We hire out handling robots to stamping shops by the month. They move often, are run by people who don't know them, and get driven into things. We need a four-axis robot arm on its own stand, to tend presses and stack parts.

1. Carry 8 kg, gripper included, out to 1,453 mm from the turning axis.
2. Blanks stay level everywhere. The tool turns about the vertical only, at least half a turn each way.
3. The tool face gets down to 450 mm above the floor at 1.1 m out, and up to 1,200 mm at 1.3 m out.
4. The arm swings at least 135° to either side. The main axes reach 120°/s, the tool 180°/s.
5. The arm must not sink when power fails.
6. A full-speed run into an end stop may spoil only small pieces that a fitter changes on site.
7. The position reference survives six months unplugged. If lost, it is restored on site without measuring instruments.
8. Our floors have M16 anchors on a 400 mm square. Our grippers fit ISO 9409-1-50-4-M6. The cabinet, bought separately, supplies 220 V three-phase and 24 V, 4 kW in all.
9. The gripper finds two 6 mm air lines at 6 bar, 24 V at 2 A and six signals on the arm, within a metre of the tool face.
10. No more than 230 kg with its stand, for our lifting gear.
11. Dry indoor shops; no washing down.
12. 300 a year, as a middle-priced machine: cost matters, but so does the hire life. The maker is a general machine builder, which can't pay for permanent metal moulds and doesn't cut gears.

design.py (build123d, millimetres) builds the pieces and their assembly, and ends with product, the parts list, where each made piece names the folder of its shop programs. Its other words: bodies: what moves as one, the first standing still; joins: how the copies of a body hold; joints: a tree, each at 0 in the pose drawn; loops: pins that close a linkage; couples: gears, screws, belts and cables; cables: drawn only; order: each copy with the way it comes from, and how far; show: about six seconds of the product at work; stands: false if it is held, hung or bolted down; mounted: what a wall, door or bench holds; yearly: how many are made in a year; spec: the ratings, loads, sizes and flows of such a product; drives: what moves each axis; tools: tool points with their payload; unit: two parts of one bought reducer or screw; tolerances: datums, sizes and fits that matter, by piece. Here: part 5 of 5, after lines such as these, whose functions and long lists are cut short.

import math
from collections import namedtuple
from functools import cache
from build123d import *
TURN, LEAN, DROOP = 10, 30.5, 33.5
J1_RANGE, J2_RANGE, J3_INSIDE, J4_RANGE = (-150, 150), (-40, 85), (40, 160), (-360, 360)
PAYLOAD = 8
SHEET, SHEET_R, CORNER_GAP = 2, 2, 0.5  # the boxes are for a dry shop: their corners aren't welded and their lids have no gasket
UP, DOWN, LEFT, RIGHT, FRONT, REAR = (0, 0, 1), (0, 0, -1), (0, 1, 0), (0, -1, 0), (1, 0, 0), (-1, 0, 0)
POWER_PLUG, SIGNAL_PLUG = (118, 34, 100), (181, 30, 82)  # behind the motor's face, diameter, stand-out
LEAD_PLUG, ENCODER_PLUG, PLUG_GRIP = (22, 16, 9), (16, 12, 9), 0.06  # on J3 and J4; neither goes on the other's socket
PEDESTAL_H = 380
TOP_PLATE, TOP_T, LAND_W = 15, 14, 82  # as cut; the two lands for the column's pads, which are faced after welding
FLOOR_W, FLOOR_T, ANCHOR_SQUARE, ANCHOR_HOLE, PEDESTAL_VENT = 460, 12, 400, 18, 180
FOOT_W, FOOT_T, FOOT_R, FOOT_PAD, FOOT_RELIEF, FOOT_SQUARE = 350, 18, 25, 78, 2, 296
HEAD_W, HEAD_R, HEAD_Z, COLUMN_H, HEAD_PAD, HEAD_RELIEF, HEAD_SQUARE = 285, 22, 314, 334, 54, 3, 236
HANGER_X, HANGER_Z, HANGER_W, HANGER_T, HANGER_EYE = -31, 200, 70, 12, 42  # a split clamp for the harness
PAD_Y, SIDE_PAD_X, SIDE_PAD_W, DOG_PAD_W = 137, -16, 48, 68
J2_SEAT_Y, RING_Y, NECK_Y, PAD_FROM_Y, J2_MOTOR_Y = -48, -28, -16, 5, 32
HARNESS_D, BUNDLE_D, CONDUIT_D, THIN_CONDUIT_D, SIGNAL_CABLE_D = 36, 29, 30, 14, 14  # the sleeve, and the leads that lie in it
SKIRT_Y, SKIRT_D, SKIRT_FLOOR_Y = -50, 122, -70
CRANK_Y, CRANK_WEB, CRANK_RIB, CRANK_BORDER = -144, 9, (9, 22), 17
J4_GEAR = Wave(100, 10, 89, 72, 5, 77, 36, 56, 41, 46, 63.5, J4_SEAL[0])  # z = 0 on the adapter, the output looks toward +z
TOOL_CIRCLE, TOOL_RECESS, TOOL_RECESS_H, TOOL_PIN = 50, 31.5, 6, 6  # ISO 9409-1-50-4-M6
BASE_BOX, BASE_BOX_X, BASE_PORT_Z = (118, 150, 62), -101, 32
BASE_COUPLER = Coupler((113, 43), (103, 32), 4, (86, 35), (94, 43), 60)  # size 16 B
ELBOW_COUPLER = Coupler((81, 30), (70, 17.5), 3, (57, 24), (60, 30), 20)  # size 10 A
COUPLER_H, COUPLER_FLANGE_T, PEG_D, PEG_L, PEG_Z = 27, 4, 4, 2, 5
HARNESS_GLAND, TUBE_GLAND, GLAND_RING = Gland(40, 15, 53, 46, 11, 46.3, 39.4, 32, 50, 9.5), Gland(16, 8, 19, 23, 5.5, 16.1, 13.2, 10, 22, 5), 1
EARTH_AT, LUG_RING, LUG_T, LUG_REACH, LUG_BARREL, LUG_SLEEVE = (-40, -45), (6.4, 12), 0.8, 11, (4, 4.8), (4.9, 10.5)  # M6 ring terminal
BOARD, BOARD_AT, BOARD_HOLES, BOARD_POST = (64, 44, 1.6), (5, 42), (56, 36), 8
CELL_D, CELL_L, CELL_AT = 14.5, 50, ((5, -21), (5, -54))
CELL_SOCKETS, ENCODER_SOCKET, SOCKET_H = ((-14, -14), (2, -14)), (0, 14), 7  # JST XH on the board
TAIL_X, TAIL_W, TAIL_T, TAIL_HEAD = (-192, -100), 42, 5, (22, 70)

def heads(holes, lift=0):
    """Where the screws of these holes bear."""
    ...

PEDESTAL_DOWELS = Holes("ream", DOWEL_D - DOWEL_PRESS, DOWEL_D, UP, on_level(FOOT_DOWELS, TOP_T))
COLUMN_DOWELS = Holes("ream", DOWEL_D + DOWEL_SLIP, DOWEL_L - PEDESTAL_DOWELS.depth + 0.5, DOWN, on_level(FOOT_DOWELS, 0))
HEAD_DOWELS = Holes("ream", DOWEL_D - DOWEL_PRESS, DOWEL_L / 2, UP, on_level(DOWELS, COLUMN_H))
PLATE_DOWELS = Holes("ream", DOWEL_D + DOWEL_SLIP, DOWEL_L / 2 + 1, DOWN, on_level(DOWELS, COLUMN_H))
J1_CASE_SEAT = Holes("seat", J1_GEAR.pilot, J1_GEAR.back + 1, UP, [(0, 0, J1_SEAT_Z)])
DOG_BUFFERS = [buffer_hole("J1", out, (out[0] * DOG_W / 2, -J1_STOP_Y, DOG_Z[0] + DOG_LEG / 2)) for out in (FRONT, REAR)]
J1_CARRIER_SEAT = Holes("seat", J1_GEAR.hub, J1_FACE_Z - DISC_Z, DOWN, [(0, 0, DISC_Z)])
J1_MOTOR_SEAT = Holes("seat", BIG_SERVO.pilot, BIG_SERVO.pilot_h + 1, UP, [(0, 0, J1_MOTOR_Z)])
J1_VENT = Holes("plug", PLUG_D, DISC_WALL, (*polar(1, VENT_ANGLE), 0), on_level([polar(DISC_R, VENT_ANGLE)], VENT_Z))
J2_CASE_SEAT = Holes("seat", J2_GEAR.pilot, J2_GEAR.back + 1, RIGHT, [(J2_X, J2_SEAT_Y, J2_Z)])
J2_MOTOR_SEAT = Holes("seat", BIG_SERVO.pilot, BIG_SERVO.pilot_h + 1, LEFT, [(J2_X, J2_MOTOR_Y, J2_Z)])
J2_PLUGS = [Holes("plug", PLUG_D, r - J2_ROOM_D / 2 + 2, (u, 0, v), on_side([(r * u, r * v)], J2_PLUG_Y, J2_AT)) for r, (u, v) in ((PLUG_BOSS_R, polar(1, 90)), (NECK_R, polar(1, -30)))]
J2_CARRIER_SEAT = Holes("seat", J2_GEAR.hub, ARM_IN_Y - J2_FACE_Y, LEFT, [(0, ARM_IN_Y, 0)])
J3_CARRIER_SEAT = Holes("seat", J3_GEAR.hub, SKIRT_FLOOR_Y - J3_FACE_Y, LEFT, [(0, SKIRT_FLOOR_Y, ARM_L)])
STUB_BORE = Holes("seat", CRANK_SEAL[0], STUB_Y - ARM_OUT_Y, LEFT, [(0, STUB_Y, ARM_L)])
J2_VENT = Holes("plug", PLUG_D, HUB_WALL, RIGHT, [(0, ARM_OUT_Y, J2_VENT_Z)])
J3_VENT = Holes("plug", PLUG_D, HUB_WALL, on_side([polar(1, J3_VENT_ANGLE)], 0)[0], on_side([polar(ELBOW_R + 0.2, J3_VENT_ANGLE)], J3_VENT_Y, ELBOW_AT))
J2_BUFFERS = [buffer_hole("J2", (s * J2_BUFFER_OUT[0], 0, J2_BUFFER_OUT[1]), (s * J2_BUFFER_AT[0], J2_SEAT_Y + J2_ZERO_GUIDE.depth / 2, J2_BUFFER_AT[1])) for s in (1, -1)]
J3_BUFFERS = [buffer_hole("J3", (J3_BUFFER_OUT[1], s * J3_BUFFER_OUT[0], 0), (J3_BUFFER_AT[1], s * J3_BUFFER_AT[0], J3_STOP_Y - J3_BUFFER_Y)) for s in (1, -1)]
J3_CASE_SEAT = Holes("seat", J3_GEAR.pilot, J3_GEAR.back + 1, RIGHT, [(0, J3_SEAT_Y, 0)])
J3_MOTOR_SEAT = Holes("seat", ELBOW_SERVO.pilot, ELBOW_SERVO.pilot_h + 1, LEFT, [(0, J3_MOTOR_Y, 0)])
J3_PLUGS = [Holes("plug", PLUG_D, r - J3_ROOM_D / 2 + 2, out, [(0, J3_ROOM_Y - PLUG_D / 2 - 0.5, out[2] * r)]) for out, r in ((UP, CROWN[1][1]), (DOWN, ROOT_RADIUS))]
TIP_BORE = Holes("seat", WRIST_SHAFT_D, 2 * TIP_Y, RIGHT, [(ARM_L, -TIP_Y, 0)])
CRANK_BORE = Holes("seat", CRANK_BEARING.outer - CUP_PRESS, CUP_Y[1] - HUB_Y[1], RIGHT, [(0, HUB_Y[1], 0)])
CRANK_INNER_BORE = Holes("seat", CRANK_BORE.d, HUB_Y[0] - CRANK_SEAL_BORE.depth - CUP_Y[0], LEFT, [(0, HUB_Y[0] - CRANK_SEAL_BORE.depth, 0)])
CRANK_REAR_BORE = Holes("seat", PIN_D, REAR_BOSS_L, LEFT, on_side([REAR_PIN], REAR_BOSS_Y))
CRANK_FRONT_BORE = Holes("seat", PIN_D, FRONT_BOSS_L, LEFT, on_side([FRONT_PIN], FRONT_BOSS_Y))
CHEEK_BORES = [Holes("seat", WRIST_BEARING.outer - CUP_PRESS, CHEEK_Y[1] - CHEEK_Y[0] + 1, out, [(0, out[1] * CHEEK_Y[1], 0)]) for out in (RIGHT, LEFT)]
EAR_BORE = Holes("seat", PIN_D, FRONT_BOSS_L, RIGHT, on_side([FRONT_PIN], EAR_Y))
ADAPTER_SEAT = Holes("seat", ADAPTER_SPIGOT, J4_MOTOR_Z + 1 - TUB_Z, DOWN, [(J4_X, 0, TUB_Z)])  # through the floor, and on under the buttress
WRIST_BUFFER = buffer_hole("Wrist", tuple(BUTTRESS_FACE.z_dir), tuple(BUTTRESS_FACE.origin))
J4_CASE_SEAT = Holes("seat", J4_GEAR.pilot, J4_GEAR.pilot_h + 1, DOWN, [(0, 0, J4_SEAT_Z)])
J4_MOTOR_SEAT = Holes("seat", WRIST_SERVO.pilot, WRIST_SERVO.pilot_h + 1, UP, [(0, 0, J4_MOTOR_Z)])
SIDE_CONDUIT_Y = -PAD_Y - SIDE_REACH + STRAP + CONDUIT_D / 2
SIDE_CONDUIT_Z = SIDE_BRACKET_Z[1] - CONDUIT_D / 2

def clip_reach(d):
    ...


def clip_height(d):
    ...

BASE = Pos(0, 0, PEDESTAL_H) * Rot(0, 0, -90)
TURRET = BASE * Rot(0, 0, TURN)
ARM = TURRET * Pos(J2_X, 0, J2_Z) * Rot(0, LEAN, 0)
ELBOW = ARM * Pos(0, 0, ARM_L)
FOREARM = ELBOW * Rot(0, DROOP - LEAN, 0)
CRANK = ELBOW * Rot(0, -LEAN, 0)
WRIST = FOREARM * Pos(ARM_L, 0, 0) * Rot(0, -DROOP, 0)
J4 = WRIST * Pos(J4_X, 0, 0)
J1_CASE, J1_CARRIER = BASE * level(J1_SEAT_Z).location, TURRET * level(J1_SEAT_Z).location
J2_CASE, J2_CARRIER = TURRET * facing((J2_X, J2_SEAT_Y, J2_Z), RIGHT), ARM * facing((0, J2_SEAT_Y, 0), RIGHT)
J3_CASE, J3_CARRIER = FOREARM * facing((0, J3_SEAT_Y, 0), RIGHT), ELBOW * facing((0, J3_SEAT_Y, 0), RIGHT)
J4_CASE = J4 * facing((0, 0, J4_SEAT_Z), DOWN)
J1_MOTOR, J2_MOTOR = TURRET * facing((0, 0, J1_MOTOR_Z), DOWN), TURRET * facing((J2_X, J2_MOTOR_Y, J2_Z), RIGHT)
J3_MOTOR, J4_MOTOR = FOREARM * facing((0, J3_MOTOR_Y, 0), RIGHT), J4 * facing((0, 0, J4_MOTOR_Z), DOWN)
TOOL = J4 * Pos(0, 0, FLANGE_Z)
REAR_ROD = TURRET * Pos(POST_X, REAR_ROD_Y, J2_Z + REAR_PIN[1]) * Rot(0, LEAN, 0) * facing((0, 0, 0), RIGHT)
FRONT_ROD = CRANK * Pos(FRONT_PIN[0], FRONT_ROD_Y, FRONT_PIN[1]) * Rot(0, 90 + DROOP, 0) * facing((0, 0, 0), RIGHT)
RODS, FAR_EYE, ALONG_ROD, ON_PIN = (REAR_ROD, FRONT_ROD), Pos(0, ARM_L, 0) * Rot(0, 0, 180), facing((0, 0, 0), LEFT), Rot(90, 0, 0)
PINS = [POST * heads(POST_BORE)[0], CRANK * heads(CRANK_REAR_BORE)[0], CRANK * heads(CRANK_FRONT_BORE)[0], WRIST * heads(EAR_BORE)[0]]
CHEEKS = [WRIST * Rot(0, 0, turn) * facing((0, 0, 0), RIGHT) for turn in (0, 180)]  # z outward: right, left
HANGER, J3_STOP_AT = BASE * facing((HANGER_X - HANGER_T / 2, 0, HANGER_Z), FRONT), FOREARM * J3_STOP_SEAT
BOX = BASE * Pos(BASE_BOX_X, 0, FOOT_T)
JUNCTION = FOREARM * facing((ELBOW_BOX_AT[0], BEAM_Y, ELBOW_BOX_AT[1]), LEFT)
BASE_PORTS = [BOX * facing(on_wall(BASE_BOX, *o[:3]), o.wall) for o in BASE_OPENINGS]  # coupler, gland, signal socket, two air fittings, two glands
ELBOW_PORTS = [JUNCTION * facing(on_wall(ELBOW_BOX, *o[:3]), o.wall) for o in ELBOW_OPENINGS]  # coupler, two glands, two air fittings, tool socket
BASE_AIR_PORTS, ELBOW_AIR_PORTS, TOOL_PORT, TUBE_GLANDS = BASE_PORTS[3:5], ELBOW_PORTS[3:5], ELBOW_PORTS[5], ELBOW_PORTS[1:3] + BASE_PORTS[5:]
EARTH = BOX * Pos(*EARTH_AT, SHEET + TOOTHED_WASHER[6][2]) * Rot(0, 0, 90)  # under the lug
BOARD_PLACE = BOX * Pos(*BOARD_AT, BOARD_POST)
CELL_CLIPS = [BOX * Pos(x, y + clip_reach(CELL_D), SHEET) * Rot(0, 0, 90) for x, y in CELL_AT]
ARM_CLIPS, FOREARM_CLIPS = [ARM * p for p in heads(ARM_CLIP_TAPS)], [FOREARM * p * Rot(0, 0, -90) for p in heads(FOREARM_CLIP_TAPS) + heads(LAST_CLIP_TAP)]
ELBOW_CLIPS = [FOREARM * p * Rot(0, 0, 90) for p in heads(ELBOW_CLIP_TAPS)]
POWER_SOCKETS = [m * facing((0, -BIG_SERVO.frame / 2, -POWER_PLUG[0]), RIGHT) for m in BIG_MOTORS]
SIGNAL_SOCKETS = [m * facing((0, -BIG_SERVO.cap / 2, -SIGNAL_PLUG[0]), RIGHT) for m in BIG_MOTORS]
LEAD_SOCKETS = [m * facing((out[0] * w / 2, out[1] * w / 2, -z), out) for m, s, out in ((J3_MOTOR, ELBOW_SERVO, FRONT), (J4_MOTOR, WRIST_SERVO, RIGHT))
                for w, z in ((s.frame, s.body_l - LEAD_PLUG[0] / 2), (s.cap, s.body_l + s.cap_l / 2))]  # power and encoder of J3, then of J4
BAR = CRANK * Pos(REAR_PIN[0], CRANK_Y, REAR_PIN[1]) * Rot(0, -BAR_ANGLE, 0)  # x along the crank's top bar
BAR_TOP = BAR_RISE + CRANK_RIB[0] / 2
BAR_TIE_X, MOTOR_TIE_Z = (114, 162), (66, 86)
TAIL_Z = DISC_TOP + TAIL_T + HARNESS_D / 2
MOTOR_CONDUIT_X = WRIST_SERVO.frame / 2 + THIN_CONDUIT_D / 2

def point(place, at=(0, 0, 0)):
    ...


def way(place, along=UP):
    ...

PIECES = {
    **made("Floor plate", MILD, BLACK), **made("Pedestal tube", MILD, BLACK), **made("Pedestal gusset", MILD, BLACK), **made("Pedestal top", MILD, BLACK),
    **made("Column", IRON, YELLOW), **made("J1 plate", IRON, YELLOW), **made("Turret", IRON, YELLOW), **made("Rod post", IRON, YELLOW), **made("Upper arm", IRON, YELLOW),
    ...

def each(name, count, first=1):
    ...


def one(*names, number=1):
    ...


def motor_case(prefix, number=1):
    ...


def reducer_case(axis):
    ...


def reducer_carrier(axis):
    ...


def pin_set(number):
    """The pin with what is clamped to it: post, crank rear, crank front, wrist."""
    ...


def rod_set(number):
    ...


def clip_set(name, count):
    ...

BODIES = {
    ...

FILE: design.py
    "turret": [*one("Turret", "J1 vent plug", "J1 carrier O-ring", "J2 case O-ring", "J1 stop dog", "Rod post", "Harness bracket", "Conduit bracket"), *reducer_carrier("J1"), *reducer_case("J2"),
               *motor_case("Main", 1), *motor_case("Main", 2), *each("J1 carrier screw", 6), *each("J1 screw O-ring", 6), *each("J2 ring screw", 16), *each("Main motor screw", 8), *each("Post screw", 4), *pin_set(1),
               *[c for name in ("Main input seal", "Dog screw", "J1 buffer", "Power plug", "Signal plug", "J2 grease plug", "Harness bracket screw with thread lock", "Conduit bracket screw with thread lock", "Harness tie", "Conduit tie") for c in each(name, 2)]],
    "upper arm": [*one("Upper arm", "J2 carrier O-ring", "J3 carrier O-ring", "J2 vent plug", "J3 vent plug", "J2 stop block", "Crank shaft", "Bearing spacer", "Crank shim", "End washer", "End screw"), *reducer_carrier("J2"), *reducer_carrier("J3"),
                  *[c for name in ("J2 carrier screw", "J2 screw O-ring", "J3 carrier screw", "J3 screw O-ring") for c in each(name, 6)],
                  *each("J2 stop screw", 2), *each("J2 buffer", 2), *each("Crank bearing cone", 2), *clip_set("Arm clip", 2)],
    "forearm": [*one("Forearm", "J3 case O-ring", "J3 stop block", "J3 input seal", "Wrist shaft", "Wrist sleeve", "Wrist set screw with thread lock", "Elbow box", "Elbow box lid", "Elbow connector", "Elbow connector clip", "Elbow connector hood"),
                *one("J3 motor plug", "J3 encoder plug", "Tool socket", "Tool socket nut"), *reducer_case("J3"), *motor_case("J3"), *each("J3 ring screw", 16), *clip_set("Elbow clip", 2), *clip_set("Forearm clip", 3),
                *[c for name in ("J3 motor screw", "Lid standoff", "Lid spacer", "Elbow lid screw", "Elbow connector screw", "Elbow connector nut", "Elbow box screw") for c in each(name, 4)],
                *[c for name in ("J3 stop screw", "J3 buffer", "J3 grease plug", "Tube gland", "Tube gland seal", "Tube gland dome", "Tube gland nut", "Elbow air fitting", "Elbow air fitting nut", "Wrist bearing cone") for c in each(name, 2)]],
    "crank": [*one("Bell crank", "Crank seal", "Crank cap"), *each("Crank bearing cup", 2), *each("Crank cap screw", 6), *each("Crank tie", 2), *pin_set(2), *pin_set(3)],
    "wrist": [*one("Wrist bracket", "Wrist buffer", "Motor adapter", "J4 input seal", "Circular spline", "J4 crossed roller bearing", "J4 case O-ring", "J4 motor plug", "J4 encoder plug"), *motor_case("J4"), *pin_set(4),
              *each("Wrist cap screw", 6), *each("Adapter screw", 4), *each("J4 motor screw", 4), *each("J4 ring screw", 8),
              *[c for name in ("Wrist seal", "Wrist bearing cup", "Wrist shim", "Wrist cap", "Motor tie") for c in each(name, 2)]],
    "flange": [*one("Tool flange", "Flexspline", "Flange dowel"), *each("Flange screw", 8)],
    "rear rod": rod_set(1),
    "front rod": rod_set(2),
    "J1 rotor": one("Main motor rotor", "Main motor key", "J1 input gear", "J1 gear screw with thread lock"),
    "J2 rotor": one("Main motor rotor", "Main motor key", number=2) + one("J2 input gear", "J2 gear screw with thread lock"),
    "J3 rotor": one("J3 motor rotor", "J3 motor key", "J3 input gear", "J3 gear screw with thread lock"),
    "J4 rotor": one("J4 motor rotor", "J4 motor key", "Wave generator", "J4 gear screw with thread lock"),
}


def hinge(name, on, moves, place, axis, limits=None):
    return {"name": name, "type": "hinge", "on": on, "moves": moves, "at": point(place), "axis": way(place, axis), **({"range": limits} if limits else {})}


def put(copies, place=None, along=UP, travel=40):
    """One step: the copies come in against that direction of that place."""
    return {"put": copies if isinstance(copies, list) else [copies], **({"from": way(place, along), "travel": travel} if place is not None else {})}


def in_place(copies, how):
    return {"put": copies, "in_place": how}


def motor_group(name, prefix, number, place, *on_shaft):
    return {"group": name, "steps": [put(motor_case(prefix, number) + one(f"{prefix} motor rotor", number=number)), put(f"{prefix} motor key-{number}", place, FRONT, 20),
                                     *[put(copy, place, UP, 100) for copy in on_shaft]]}


def reducer_group(axis, case):
    return {"group": f"{axis} reducer", "steps": [put(reducer_case(axis) + reducer_carrier(axis)), put(f"{axis} case O-ring-1", case, DOWN, 50), put(f"{axis} carrier O-ring-1", case, UP, 20)]}


def rod_group(name, number):
    rod, steps = RODS[number - 1], [put(f"Rod tube-{number}")]
    for part in ("stud", "lock nut", "rod end"):
        for hand, out in (("Right-hand", RIGHT), ("Left-hand", LEFT)):
            steps.append(put(one(f"{hand} {part}", *[f"{hand} rod end ball"] * (part == "rod end"), number=number), rod, out, 40))
    return {"group": name, "steps": steps}


def pin_steps(number):
    pin, _, cap, screw, _, _ = pin_set(number)
    return [put(pin, PINS[number - 1], UP, 45), put(cap, PINS[number - 1], DOWN, 10), put(screw, PINS[number - 1], DOWN, 20)]


def eye_steps(*numbers):
    return [put(f"{part}-{number}", PINS[number - 1], UP, 15) for number in numbers for part in ("Eye washer", "Eye screw with thread lock")]


def port_steps(name, count, port):
    return [put(each(name, count), port, UP, 15), put(each(f"{name} nut", count), port, DOWN, 10)]


def nut_step(name, port, box):
    """Down into the box, then against its wall."""
    return {"put": each(name, 4), "path": [way(port, (0, 0, -5)), way(box, (0, 0, 70))]}


def gland_steps(name, number, port, nut_travel=10):
    return [put(one(name, f"{name} seal", f"{name} dome", number=number), port, UP, 15), put(f"{name} nut-{number}", port, DOWN, nut_travel)]


def clip_steps(name, places):
    return [step for k, place in enumerate(places, 1) for step in (put(one(name, f"{name} liner", number=k), place, UP, 15), put(f"{name} screw-{k}", place, UP, 20))]


def cheek_steps(number):
    """A stepped drift that lands on the cheek's face sets the seal's depth."""
    return [put(f"{part}-{number}", CHEEKS[number - 1], UP, 35) for part in ("Wrist seal", "Wrist bearing cone", "Wrist bearing cup", "Wrist shim", "Wrist cap")] + [
        put(each("Wrist cap screw", 3, 3 * number - 2), CHEEKS[number - 1], UP, 15)]


def radial_steps(name, frame, groups):
    return [put(f"{name}-{k}", frame, holes.out, 12) for k, holes in enumerate(groups, 1)]


ORDER = [
    put("Floor plate-1"), put("Pedestal tube-1", BASE), put(each("Pedestal gusset", 4), BASE), put("Pedestal top-1", BASE), put(each("Foot dowel", 2), BASE),
    put("Column-1", BASE), put(each("Foot washer", 4), BASE), put(each("Foot screw", 4), BASE, UP, 50),
    {"group": "hanger", "steps": [put("Cable hanger-1"), put("Harness bush-1", BASE, DOWN), put("Hanger cap-1", BASE, DOWN), put(each("Hanger cap screw", 2), BASE, DOWN, 50)]},  # round the harness's sleeve
    put("@hanger", BASE, REAR, 150), put(each("Hanger screw", 2), BASE), put(each("Dowel", 2), BASE),
    {"group": "connector box", "steps": [
        put("Base box-1"), nut_step("Base connector nut", BASE_PORTS[0], BOX), put(each("Board standoff", 4), BOX, DOWN, 15), put("Battery board-1", BOX, UP, 60), put(each("Board screw", 4), BOX, UP, 60),
        put("Base connector-1", BASE_PORTS[0]), put(each("Base connector screw", 4), BASE_PORTS[0]),
        *gland_steps("Harness gland", 1, BASE_PORTS[1], 20), *port_steps("Signal socket", 1, BASE_PORTS[2]), *port_steps("Base air fitting", 2, BASE_PORTS[3]),
        *gland_steps("Tube gland", 3, TUBE_GLANDS[2]), *gland_steps("Tube gland", 4, TUBE_GLANDS[3])]},
    put("@connector box", BASE, REAR, 220), put(each("Box spacer", 4), BASE, UP, 80),
    *[{"group": f"cell {k}", "steps": [put(one("Cell clip", "Cell clip liner", number=k)), put(f"Encoder cell-{k}", BOX, FRONT, 40)]} for k in (1, 2)],
    put("@cell 1", BOX, UP, 70), put("@cell 2", BOX, UP, 70), put(each("Cell clip screw", 2), BOX, UP, 80),
    put("Earth toothed washer-1", BOX, UP, 70), put(one("Earth ring terminal", "Earth terminal sleeve"), BOX, UP, 70), *[put(copy, BOX, UP, 80) for copy in one("Earth washer", "Earth spring washer", "Earth screw")],
    put("Base box lid-1", BASE, UP, 20), put(each("Lid toothed washer", 4), BASE, UP, 10), put(each("Base lid screw", 4), BASE, UP, 15), put("Base connector hood-1", BASE_PORTS[0]), put("Base connector clip-1", BASE),
    {"group": "J1 seat", "steps": [put("J1 plate-1"), put(each("J1 grease plug", 2), BASE, DOWN, 12)]},
    put("@J1 seat", BASE), put(each("J1 plate screw", 4), BASE, UP, 50), put("Stop dowel-1", BASE), put("J1 stop block-1", BASE), put(each("J1 stop screw", 2), BASE, UP, 50),
    reducer_group("J1", J1_CASE), put("@J1 reducer", BASE), put(each("J1 ring screw", 16), BASE),
    {"group": "turret", "steps": [put("Turret-1"), put(each("J1 screw O-ring", 6), BASE, DOWN, 15), put("J1 vent plug-1", TURRET, J1_VENT.out, 12)]},  # grease holds the rings in their recesses
    put("@turret", BASE), put(each("J1 carrier screw", 6), BASE, UP, 100), put("Main input seal-1", BASE, UP, 70),
    {"group": "post", "steps": [put("Rod post-1"), *pin_steps(1)]}, put("@post", BASE), put(each("Post screw", 4), BASE),
    put("J1 stop dog-1", TURRET, LEFT, 50), put(each("Dog screw", 2), TURRET, LEFT), *radial_steps("J1 buffer", TURRET, DOG_BUFFERS), *radial_steps("J2 grease plug", TURRET, J2_PLUGS),
    reducer_group("J2", J2_CASE), put("@J2 reducer", J2_CASE, UP, 150), put(each("J2 ring screw", 16), J2_CASE), put("Main input seal-2", J2_CASE, DOWN),
    motor_group("J1 motor", "Main", 1, J1_MOTOR, "J1 input gear-1", "J1 gear screw with thread lock-1"), put("@J1 motor", BASE, UP, 300), put(each("Main motor screw", 4), BASE),
    motor_group("J2 motor", "Main", 2, J2_MOTOR, "J2 input gear-1", "J2 gear screw with thread lock-1"), put("@J2 motor", J2_MOTOR, DOWN, 150), put(each("Main motor screw", 4, 5), J2_MOTOR, DOWN),
    *[put(one("Power plug", "Signal plug", number=k), POWER_SOCKETS[k - 1], UP, 20) for k in (1, 2)],
    put("Harness bracket-1", BASE), put(each("Harness bracket screw with thread lock", 2), BASE), put("Conduit bracket-1", TURRET, RIGHT), put(each("Conduit bracket screw with thread lock", 2), TURRET, RIGHT),
    {"group": "arm", "steps": [put("Upper arm-1"), put("Crank shaft-1", ARM, LEFT, 130), put("J2 stop block-1", ARM, LEFT), put(each("J2 stop screw", 2), ARM, LEFT, 60), *radial_steps("J2 buffer", ARM, J2_BUFFERS),
                               put("J2 vent plug-1", ARM, J2_VENT.out, 12), put("J3 vent plug-1", ARM, J3_VENT.out, 12), put(each("J2 screw O-ring", 6) + each("J3 screw O-ring", 6), ARM, LEFT, 45)]},
    put("@arm", ARM, RIGHT, 60), put(each("J2 carrier screw", 6), ARM, RIGHT, 70),
    {"group": "forearm", "steps": [
        put("Forearm-1"), *radial_steps("J3 grease plug", FOREARM, J3_PLUGS), put("J3 input seal-1", FOREARM, LEFT),
        reducer_group("J3", J3_CASE), put("@J3 reducer", J3_CASE), put(each("J3 ring screw", 16), J3_CASE, UP, 70),
        put("J3 stop block-1", J3_CASE, UP, 50), put(each("J3 stop screw", 2), J3_CASE, UP, 70), *radial_steps("J3 buffer", J3_STOP_AT, J3_BUFFERS),
        motor_group("J3 motor", "J3", 1, J3_MOTOR, "J3 input gear-1", "J3 gear screw with thread lock-1"), put("@J3 motor", FOREARM, LEFT, 130), put(each("J3 motor screw", 4), FOREARM, LEFT, 180),
        put(one("J3 motor plug", "J3 encoder plug"), LEAD_SOCKETS[0], UP, 10),
        {"group": "elbow box", "steps": [put("Elbow box-1"), nut_step("Elbow connector nut", ELBOW_PORTS[0], JUNCTION), put(each("Lid standoff", 4), JUNCTION, DOWN),
                                         put("Elbow connector-1", ELBOW_PORTS[0]), put(each("Elbow connector screw", 4), ELBOW_PORTS[0]),
                                         *gland_steps("Tube gland", 1, ELBOW_PORTS[1]), *gland_steps("Tube gland", 2, ELBOW_PORTS[2]), *port_steps("Elbow air fitting", 2, ELBOW_PORTS[3]), *port_steps("Tool socket", 1, TOOL_PORT)]},
        put("@elbow box", JUNCTION), put(each("Elbow box screw", 4), JUNCTION, UP, 90), put(each("Lid spacer", 4), JUNCTION, UP, 80),
        put("Elbow box lid-1", JUNCTION), put(each("Elbow lid screw", 4), JUNCTION)]},
    put("@forearm", FOREARM, LEFT, 80), put(each("J3 carrier screw", 6), ARM, RIGHT, 70),
    {"group": "wrist", "steps": [
        put("Wrist bracket-1"), *radial_steps("Wrist buffer", WRIST, [WRIST_BUFFER]), *pin_steps(4),
        {"group": "J4 drive", "steps": [
            put("Motor adapter-1"), put("J4 input seal-1", J4), motor_group("J4 motor", "J4", 1, J4_MOTOR), put("@J4 motor", J4), put(each("J4 motor screw", 4), J4, UP, 160)]},
        put("@J4 drive", J4, DOWN, 170), put(each("Adapter screw", 4), J4, DOWN), put(one("J4 motor plug", "J4 encoder plug"), LEAD_SOCKETS[2], UP, 10),
        put("Wave generator-1", J4, DOWN), put("J4 gear screw with thread lock-1", J4, DOWN),
        # The dowel is pressed while the cup is open: an anvil inside it backs the output hub, clear of the thin diaphragm, and the case hangs free.
        {"group": "J4 reducer", "steps": [put(one("Circular spline", "Flexspline", "J4 crossed roller bearing")), put("Flange dowel-1", J4, DOWN), put("J4 case O-ring-1", J4, UP, 10)]},
        put("@J4 reducer", J4, DOWN), put(each("J4 ring screw", 8), J4, DOWN, 60), put("Tool flange-1", J4, DOWN), put(each("Flange screw", 8), J4, DOWN)]},
    put("@wrist", WRIST, FRONT, 80), put("Wrist shaft-1", CHEEKS[0], UP, 150), put("Wrist sleeve-1", CHEEKS[1]), put("Wrist set screw with thread lock-1", FOREARM, DOWN), *cheek_steps(1), *cheek_steps(2),
    {"group": "crank", "steps": [put("Bell crank-1"), put("Crank bearing cup-2", CRANK, RIGHT), *[put(copy, CRANK, LEFT) for copy in one("Crank bearing cup", "Crank bearing cone", "Crank seal")], *pin_steps(2), *pin_steps(3)]},
    rod_group("rear rod", 1), rod_group("front rod", 2), put("@rear rod", CRANK, RIGHT), put("@front rod", CRANK, RIGHT), *eye_steps(1, 4),
    put("@crank", CRANK, RIGHT, 90), *eye_steps(2, 3),  # a tube through the hub drives the inner cone home
    *[put(copy, CRANK, RIGHT, 50) for copy in ("Bearing spacer-1", "Crank shim-1", "Crank bearing cone-2", "End washer-1", "End screw-1", "Crank cap-1")],
    put(each("Crank cap screw", 6), CRANK, RIGHT, 20),
    *clip_steps("Arm clip", ARM_CLIPS), *clip_steps("Elbow clip", ELBOW_CLIPS), *clip_steps("Forearm clip", FOREARM_CLIPS), put("Elbow connector hood-1", ELBOW_PORTS[0], UP, 20), put("Elbow connector clip-1", ELBOW_PORTS[0], LEFT, 50),
    *[in_place(each(name, 2), "tied") for name in ("Harness tie", "Conduit tie", "Crank tie", "Motor tie")],
]
# Last, the rods are trimmed until the flange is level and are locked, and the encoders are set in the zero pose.
# Each cycloidal reducer is greased through a plug behind it: first until the room there is full, then, with the second plug in, through the gears and out at the vent on the output side.

JOINS = [
    ["Pedestal tube-1", "Floor plate-1", "weld"], ["Pedestal tube-1", "Pedestal top-1", "weld"],  # MIG fillets
    *[[gusset, other, "weld"] for gusset in each("Pedestal gusset", 4) for other in one("Pedestal tube", "Floor plate")],
    *[[f"{hand} stud-{k}", f"Rod tube-{k}", "weld"] for hand in ("Right-hand", "Left-hand") for k in (1, 2)],  # TIG
    *[[dowel, "Column-1", "press"] for dowel in each("Dowel", 2)], *[[dowel, "Pedestal top-1", "press"] for dowel in each("Foot dowel", 2)], ["Stop dowel-1", "J1 plate-1", "press"],
    *[[buffer, stop, "press"] for axis, stop in (("J1", "J1 stop dog-1"), ("J2", "J2 stop block-1"), ("J3", "J3 stop block-1")) for buffer in each(f"{axis} buffer", 2)],
    ["Wrist buffer-1", "Wrist bracket-1", "press"], ["Flange dowel-1", "Flexspline-1", "press"],
    # Standoffs and nuts clinch: the sheet flows into their grooves, which are left out
    *[[copy, f"{box} box-1", "press"] for box, post in (("Base", "Board"), ("Elbow", "Lid")) for copy in each(f"{post} standoff", 4) + each(f"{box} connector nut", 4)],
    *[[f"Encoder cell-{k}", f"Cell clip liner-{k}", "clamp"] for k in (1, 2)],
    *[[seal, "Turret-1", "press"] for seal in each("Main input seal", 2)], ["J3 input seal-1", "Forearm-1", "press"], ["J4 input seal-1", "Motor adapter-1", "press"],
    ["Crank seal-1", "Bell crank-1", "press"], *[[seal, "Wrist bracket-1", "press"] for seal in each("Wrist seal", 2)], ["Crank shaft-1", "Upper arm-1", "press"], ["Wrist shaft-1", "Forearm-1", "press"],
    *[[f"Crank bearing cup-{k}", "Bell crank-1", "press"] for k in (1, 2)], *[[f"Crank bearing cone-{k}", "Crank shaft-1", "press"] for k in (1, 2)],
    *[[f"Wrist bearing cup-{k}", "Wrist bracket-1", "press"] for k in (1, 2)], *[[f"Wrist bearing cone-{k}", "Wrist shaft-1", "press"] for k in (1, 2)],
    *[[f"{axis} {lead} plug-1", f"{axis} {lead} socket-1", "press"] for axis in ("J3", "J4") for lead in ("motor", "encoder")],  # these plugs also latch
    *[[f"{name} {part}-1", f"{name} connector clip-1", "clamp"] for name in ("Base", "Elbow") for part in ("connector", "connector hood")],
    *[[tie, holder, "tie"] for name, holder in (("Harness tie", "Harness bracket-1"), ("Conduit tie", "Conduit bracket-1"), ("Crank tie", "Bell crank-1"), ("Motor tie", "J4 motor housing-1")) for tie in each(name, 2)],
]


def cable(d, finish, *legs):
    """A leg is a body, a frame on it, and points in that frame, each with the cable's heading."""
    return {"d": d, "finish": finish, "through": [[body, point(place, at), way(place, Vector(heading).normalized())] for body, place, *stations in legs for at, heading in stations]}


def through_clips(body, clips, d, heading):
    return [(body, clip, ((-clip_reach(d), 0, clip_height(d)), heading)) for clip in clips]


def into_plug(socket, plug):
    _, d, stand = plug
    return "turret", socket, ((-d - 4, 0, stand - d / 2), FRONT)


def on_board(at, heading):
    return "base", BOARD_PLACE, ((*at, BOARD[2] + SOCKET_H), heading)


RUBBER, AIR_TUBE = "black rubber", "#2a62c9 plastic"
BOX_FORK, TURRET_FORK, ELBOW_FORK, WRIST_FORK = (32, 0, BASE_PORT_Z), (-140, 0, TAIL_Z), (55, 59, 75), (MOTOR_CONDUIT_X, 0, 48)  # where the harness branches
HARNESS_BOW, SLEEVE_END = (76, 0, 124), (4, 0, HANGER_Z)  # in the column; the sleeve runs on through the hanger's clamp
ON_FLOOR_Z, LEAD_ENTRIES = CONDUIT_D / 2 - PEDESTAL_H, [((size[1] / 2, 0, size[2] / 2), REAR) for size in (LEAD_PLUG, ENCODER_PLUG)]

# The cabinet is left out. It holds the main breaker, the transformer (380 V to 220 V, 4 kVA), four fused servo drives, the fused 24 V supply and the safety relay;
# its two-channel stop buttons, enabling switch and gate switch open the drives' contactor, and the brakes then close.
# Rails. Motors, brakes, encoders and earth come through the floor cable and the base connector, J1 and J2 on its 40 A poles, J3 and J4 on its 16 A poles:
#   motors    220 V three-phase from the drives: J1 and J2 7.5 A, 22 A peak, on 2.5 mm2; J3 4.5 A, 13 A peak, on 1.5 mm2; J4 2.8 A, 8.5 A peak, on 0.75 mm2
#   brakes    24 V from each drive's brake output: J1 and J2 0.8 A, J3 0.45 A, J4 0.35 A, on two cores in each power lead
#   encoders  5 V, 0.15 A each, and a serial pair, from each drive's encoder input, in each signal lead
#   back-up   3.6 V, 0.2 mA, from the two cells through the battery board, whose diodes bar charging and whose resistor limits a short to 16 mA, to all four signal leads
#   tool      24 V, 2 A and six signals, from the base socket through the elbow connector to the tool socket; two 6 mm air lines, 6 bar
#   earth     2.5 mm2 from the base connector to the column's own screw, on a bare patch of the box's floor; the lid through its toothed washers and spacers; a core in each power lead
CABLES = [
    # floor cable
    cable(CONDUIT_D, RUBBER, ("base", BASE_PORTS[0], ((0, 0, COUPLER_H + BASE_COUPLER.hood_h + 40), UP)),
          ("base", BASE, ((-425, 0, -70), (-0.2, 0, -1)), ((-440, 20, -230), (0, 0.3, -1)), ((-440, 170, ON_FLOOR_Z), LEFT), ((-440, 280, ON_FLOOR_Z), LEFT))),
    # The harness: through the box and its gland, then in a sleeve from the hanger, which clamps it, to the turret. It is ten loose leads of 4 to 12, so its bends go by the thickest of them.
    # The sleeve is 880 long from the hanger to the turret's bracket; at either end of J1's range the way there, with bends of three times its own diameter, is 810.
    cable(BUNDLE_D, RUBBER, ("base", BASE_PORTS[0], ((0, 0, COUPLER_H - 6), DOWN)), ("base", BASE_PORTS[1], ((0, 0, HARNESS_GLAND.height), UP)),
          ("base", BASE, (HARNESS_BOW, UP), (SLEEVE_END, REAR))),
    cable(HARNESS_D, "#62666b plastic", ("base", BASE, (SLEEVE_END, REAR), ((HANGER_X - HANGER_T, 0, HANGER_Z), REAR), ((-312, 65, 95), (-1, 0, 0.15))),
          ("turret", TURRET, ((-415, 72, 272), (0.25, -0.05, 1)), ((-292, 30, 430), (1, -0.9, 0.9)), ((TAIL_X[0], 0, TAIL_Z), FRONT), (TURRET_FORK, FRONT))),
    # in the base box: earth, cells, back-up pairs, tool signals
    cable(3.4, "#9bbf1e plastic", ("base", EARTH, ((LUG_REACH + LUG_BARREL[1] - LUG_T, 0, LUG_BARREL[0] / 2), FRONT), ((LUG_REACH + LUG_SLEEVE[1], 0, LUG_BARREL[0] / 2), FRONT)),
          ("base", BASE_PORTS[0], ((-24, 4, 0), UP))),
    *[cable(2.4, "red plastic", ("base", clip, ((-clip_reach(CELL_D), CELL_L / 2, clip_height(CELL_D)), LEFT)), ("base", BOX, ((x, 0, z), LEFT), ((x + 4, 16, 16), (0.5, 1, 1))), on_board(socket, DOWN))
      for clip, socket, x, z in zip(CELL_CLIPS, CELL_SOCKETS, (-30, -35), (9, 7))],
    cable(4, "grey plastic", on_board(ENCODER_SOCKET, UP), ("base", BOX, ((12, 36, 36), (0.4, -1, 0)), (BOX_FORK, (1, -0.8, 0)))),
    cable(6, "grey plastic", ("base", BASE_PORTS[2], ((0, 0, -SHEET - 7), DOWN)), ("base", BOX, ((0, -26, 29), (1, 0.7, 0)), (BOX_FORK, (1, 0.6, 0)))),
    # the air lines leave by glands of their own, and join the harness in its sleeve
    *[cable(6, AIR_TUBE, ("base", port, ((0, 0, -SHEET - 7), DOWN)), ("base", BOX, *over), ("base", gland, ((0, 0, -TUBE_GLAND.thread_l), UP), ((0, 0, TUBE_GLAND.height), UP)),
            ("base", BASE, ((HARNESS_BOW[0], s * 20, HARNESS_BOW[2]), UP), ((SLEEVE_END[0], s * 14, HANGER_Z), REAR)))
      for port, gland, s, over in zip(BASE_AIR_PORTS, TUBE_GLANDS[2:], (-1, 1), ([], [((22, 0, 45), LEFT)]))],
    # J1 and J2: power with brake, and encoder
    *[cable(d, RUBBER, ("turret", TURRET, (TURRET_FORK, (0.4, 0.6, 1)), (by, (0.2, 0.8, 1))), into_plug(socket, plug))
      for d, by, socket, plug in ((12, (-112, 75, 540), POWER_SOCKETS[0], POWER_PLUG), (8, (-104, 55, 600), SIGNAL_SOCKETS[0], SIGNAL_PLUG))],
    *[cable(d, RUBBER, ("turret", TURRET, (TURRET_FORK, (0.5, 1, 0)), (by, (1, 0.45, 0))), into_plug(socket, plug))
      for d, by, socket, plug in ((12, (-20, 118, 462), POWER_SOCKETS[1], POWER_PLUG), (8, (-20, 135, 478), SIGNAL_SOCKETS[1], SIGNAL_PLUG))],
    # The conduit round the turret, up the arm and over the crank to the forearm, where two clips hold it before it branches.
    # Its loop from the crank to these clips is 560 long; with the forearm on the wrist's stop the way there, with bends of three times its diameter, is 510.
    cable(CONDUIT_D, RUBBER, ("turret", TURRET, (TURRET_FORK, (0, -1, 0)), ((-130, -75, 460), (0.35, -1, 0)),
                              *[((SIDE_PAD_X + s * SIDE_PAD_W / 2, SIDE_CONDUIT_Y, SIDE_CONDUIT_Z), FRONT) for s in (-1, 1)], ((95, -160, 448), FRONT)),
          ("upper arm", ARM, ((48, -152, -35), (-0.3, 0, 1))), *through_clips("upper arm", ARM_CLIPS, CONDUIT_D, LEFT),
          ("crank", CRANK, ((62, -174, 5), (0.2, -0.1, 1)), ((46, -174, 80), (-0.6, 0.15, 1))), ("crank", BAR, *[((x, 0, BAR_TOP + CONDUIT_D / 2), REAR) for x in reversed(BAR_TIE_X)]),
          ("crank", CRANK, ((-188, -10, 48), (0, 0.5, -1))), ("forearm", FOREARM, ((-68, 96, 12), (0.2, -0.4, 1))),
          *through_clips("forearm", ELBOW_CLIPS, CONDUIT_D, RIGHT), ("forearm", FOREARM, (ELBOW_FORK, FRONT))),
    # J3: power with brake, and encoder; tool signals and air into the elbow box
    *[cable(d, RUBBER, ("forearm", FOREARM, (ELBOW_FORK, (0.1, 1, -0.2))), ("forearm", socket, entry)) for d, socket, entry in zip((7, 6), LEAD_SOCKETS, LEAD_ENTRIES)],
    cable(SIGNAL_CABLE_D, RUBBER, ("forearm", FOREARM, (ELBOW_FORK, (1, 0.1, 0.8))), ("forearm", ELBOW_PORTS[0], ((-48, 0, COUPLER_H + ELBOW_COUPLER.hood_h), FRONT))),
    *[cable(6, RUBBER, ("forearm", FOREARM, (ELBOW_FORK, DOWN)), ("forearm", gland, ((0, 0, TUBE_GLAND.height), DOWN), ((0, 0, -TUBE_GLAND.thread_l), DOWN)),
            ("forearm", fitting, ((0, 0, -SHEET - 7), UP))) for gland, fitting in zip(ELBOW_PORTS[1:3], ELBOW_AIR_PORTS)],
    cable(6, "grey plastic", ("forearm", ELBOW_PORTS[0], ((0, 0, COUPLER_H - 6), DOWN), ((0, 0, -SHEET), DOWN)), ("forearm", TOOL_PORT, ((0, 0, -SHEET - 7), UP))),
    # the thin conduit along the forearm and over the wrist, and J4's two leads
    cable(THIN_CONDUIT_D, RUBBER, ("forearm", FOREARM, (ELBOW_FORK, (0.7, -1, 0))), *through_clips("forearm", FOREARM_CLIPS, THIN_CONDUIT_D, LEFT),
          ("wrist", WRIST, ((-18, 44, 120), (0.1, 0, 1)), ((45, 42, 218), (1, -0.15, 0)), ((115, 10, 165), (0.3, -0.3, -1))), ("wrist", J4, ((MOTOR_CONDUIT_X, 0, MOTOR_TIE_Z[1] + 8), DOWN), (WRIST_FORK, DOWN))),
    *[cable(d, RUBBER, ("wrist", J4, (WRIST_FORK, (0, 0.7, -1)), ((30, y, 46), (-0.4, 0.3, 1))), ("wrist", socket, entry))
      for d, y, socket, entry in zip((6, 5), (36, 42), LEAD_SOCKETS[2:], LEAD_ENTRIES)],
]


def close_bores(*groups, size="H7", position=0.05):
    return [{"at": list(Vector(p) - Vector(holes.out) * holes.depth / 2), "d": holes.d, "size": size, **({"position": position} if position else {})} for holes in groups for p in holes.at]


def in_line(datum, *seats, position=0.03, others=()):
    """The first seat and the face round its mouth are the datums. The other seats' axes lie within half of that zone of their places."""
    mouth = heads(datum)[0]
    return {"general": "ISO 2768-mK", "datums": [point(mouth, (datum.d / 2 + 1.5, 0, 0)), point(mouth, (datum.d / 2, 0, -datum.depth / 2))],
            "features": [*close_bores(datum, position=None), *close_bores(*seats, position=position), *others]}


product = {
    "name": "Four-axis palletizing robot arm, 8 kg, 1453 mm",
    "yearly": 300,
    "pieces": PIECES,
    "bodies": BODIES,
    "joins": JOINS,
    "joints": [
        hinge("J1", "base", "turret", J1_CASE, UP, [a - TURN for a in J1_RANGE]),
        hinge("J2", "turret", "upper arm", ARM * Pos(0, J2_SEAT_Y, 0), LEFT, [a - LEAN for a in J2_RANGE]),
        # The controller also limits J2 and J3 together, and keeps the forearm within DROOP_RANGE: 25 degrees short of the front parallelogram's
        # dead centre above, and 6 short of the wrist's buttress below. Here each range stands alone
        hinge("J3", "upper arm", "forearm", ELBOW * Pos(0, SKIRT_Y, 0), LEFT, [90 - a + LEAN - DROOP for a in reversed(J3_INSIDE)]),
        hinge("crank pivot", "upper arm", "crank", ELBOW * Pos(0, CRANK_Y, 0), LEFT),
        hinge("wrist pivot", "forearm", "wrist", WRIST, LEFT),
        hinge("J4", "wrist", "flange", J4_CASE * Pos(0, 0, J4_GEAR.body_l), DOWN, list(J4_RANGE)),
        # Both ends of each rod are ball joints, and the rod can rock a little about its length
        hinge("rear rod pivot", "turret", "rear rod", REAR_ROD, DOWN),
        hinge("front rod pivot", "crank", "front rod", FRONT_ROD, DOWN),
        hinge("J1 rotor", "turret", "J1 rotor", J1_MOTOR, DOWN),
        hinge("J2 rotor", "turret", "J2 rotor", J2_MOTOR, DOWN),
        hinge("J3 rotor", "forearm", "J3 rotor", J3_MOTOR, DOWN),
        hinge("J4 rotor", "wrist", "J4 rotor", J4_MOTOR, DOWN),
    ],
    "loops": [{"between": [rod, link], "at": point(place * FAR_EYE), "axis": way(place)} for rod, link, place in (("rear rod", "crank", REAR_ROD), ("front rod", "wrist", FRONT_ROD))],
    "couples": [
        {"follows": "J1 rotor", "drive": "J1", "ratio": 125, "between": ["J1 input gear-1", "J1 planet crankshaft-1"], "unit": True},
        {"follows": "J2 rotor", "drive": "J2", "ratio": 121, "between": ["J2 input gear-1", "J2 planet crankshaft-1"], "unit": True},
        {"follows": "J3 rotor", "drive": "J3", "ratio": -121, "between": ["J3 input gear-1", "J3 planet crankshaft-1"], "unit": True},
        {"follows": "J4 rotor", "drive": "J4", "ratio": -80, "between": ["Wave generator-1", "Flexspline-1"], "unit": True},
    ],
    "drives": [
        {"joint": "J1", "by": one("Main motor stator", "Main motor rotor"), "rated": 400, "peak": 1000, "speed": 144, "brake": True},
        {"joint": "J2", "by": one("Main motor stator", "Main motor rotor", number=2), "rated": 400, "peak": 1000, "speed": 148, "brake": True},
        {"joint": "J3", "by": one("J3 motor stator", "J3 motor rotor"), "rated": 167, "peak": 412, "speed": 148, "brake": True},
        {"joint": "J4", "by": one("J4 motor stator", "J4 motor rotor"), "rated": 60, "peak": 137, "speed": 225, "brake": True},
    ],
    "tools": [{"on": "Tool flange-1", "at": point(TOOL), "payload_kg": PAYLOAD}],
    "cables": CABLES,
    "order": ORDER,
    "show": [
        {"move": {"J2": 22, "J3": -8}, "seconds": 1},
        {"move": {"J2": -22, "J3": 18}, "seconds": 1},
        {"move": {"J1": 85, "J4": -180}, "seconds": 1.2},
        {"move": {"J2": 42, "J3": -52}, "seconds": 1.2},
        {"move": {"J2": -15, "J3": 12}, "seconds": 1},
        {"move": {"J1": -70, "J4": 180}, "seconds": 1.4},
        {"move": {"J1": 0, "J2": 0, "J3": 0, "J4": 0}, "seconds": 1},
    ],

    "tolerances": {
        "Pedestal top": {"general": "ISO 2768-mK", "datums": [[FOOT_SQUARE / 2, FOOT_SQUARE / 2 - 15, TOP_T]], "features": close_bores(PEDESTAL_DOWELS)},
        "Column": {"general": "ISO 2768-mK", "datums": [[HEAD_SQUARE / 2, HEAD_SQUARE / 2 - 15, COLUMN_H]], "features": close_bores(HEAD_DOWELS, COLUMN_DOWELS)},
        "J1 plate": {"general": "ISO 2768-mK", "datums": [[HEAD_SQUARE / 2, HEAD_SQUARE / 2 - 15, COLUMN_H]], "features": close_bores(PLATE_DOWELS, position=0.04) + close_bores(J1_CASE_SEAT)},
        "Turret": in_line(J1_CARRIER_SEAT, J1_MOTOR_SEAT, J2_CASE_SEAT, J2_MOTOR_SEAT, position=0.05),
        "Upper arm": in_line(J2_CARRIER_SEAT, J3_CARRIER_SEAT, position=0.1, others=close_bores(STUB_BORE, size="H6", position=0.1)),
        "Forearm": in_line(J3_CASE_SEAT, J3_MOTOR_SEAT, position=0.07, others=close_bores(TIP_BORE, position=0.1)),
        "Motor adapter": in_line(J4_CASE_SEAT, J4_MOTOR_SEAT),
        "Bell crank": in_line(CRANK_BORE, CRANK_INNER_BORE, others=close_bores(CRANK_REAR_BORE, CRANK_FRONT_BORE, position=0.1)),
        "Wrist bracket": in_line(*CHEEK_BORES, others=close_bores(EAR_BORE, ADAPTER_SEAT, position=0.1)),
    },
    "stands": False,
    "mounted": ["Floor plate-1"],  # by four M16 floor anchors, which the installer supplies and which are left out
    "spec": {"grams": 140000 + 58000,
             "volts": 220, "watts": 4000, "mates": [["Tool flange-1", f"PCD {TOOL_CIRCLE}"], ["Floor plate-1", f"holes {ANCHOR_SQUARE}"]]},
}
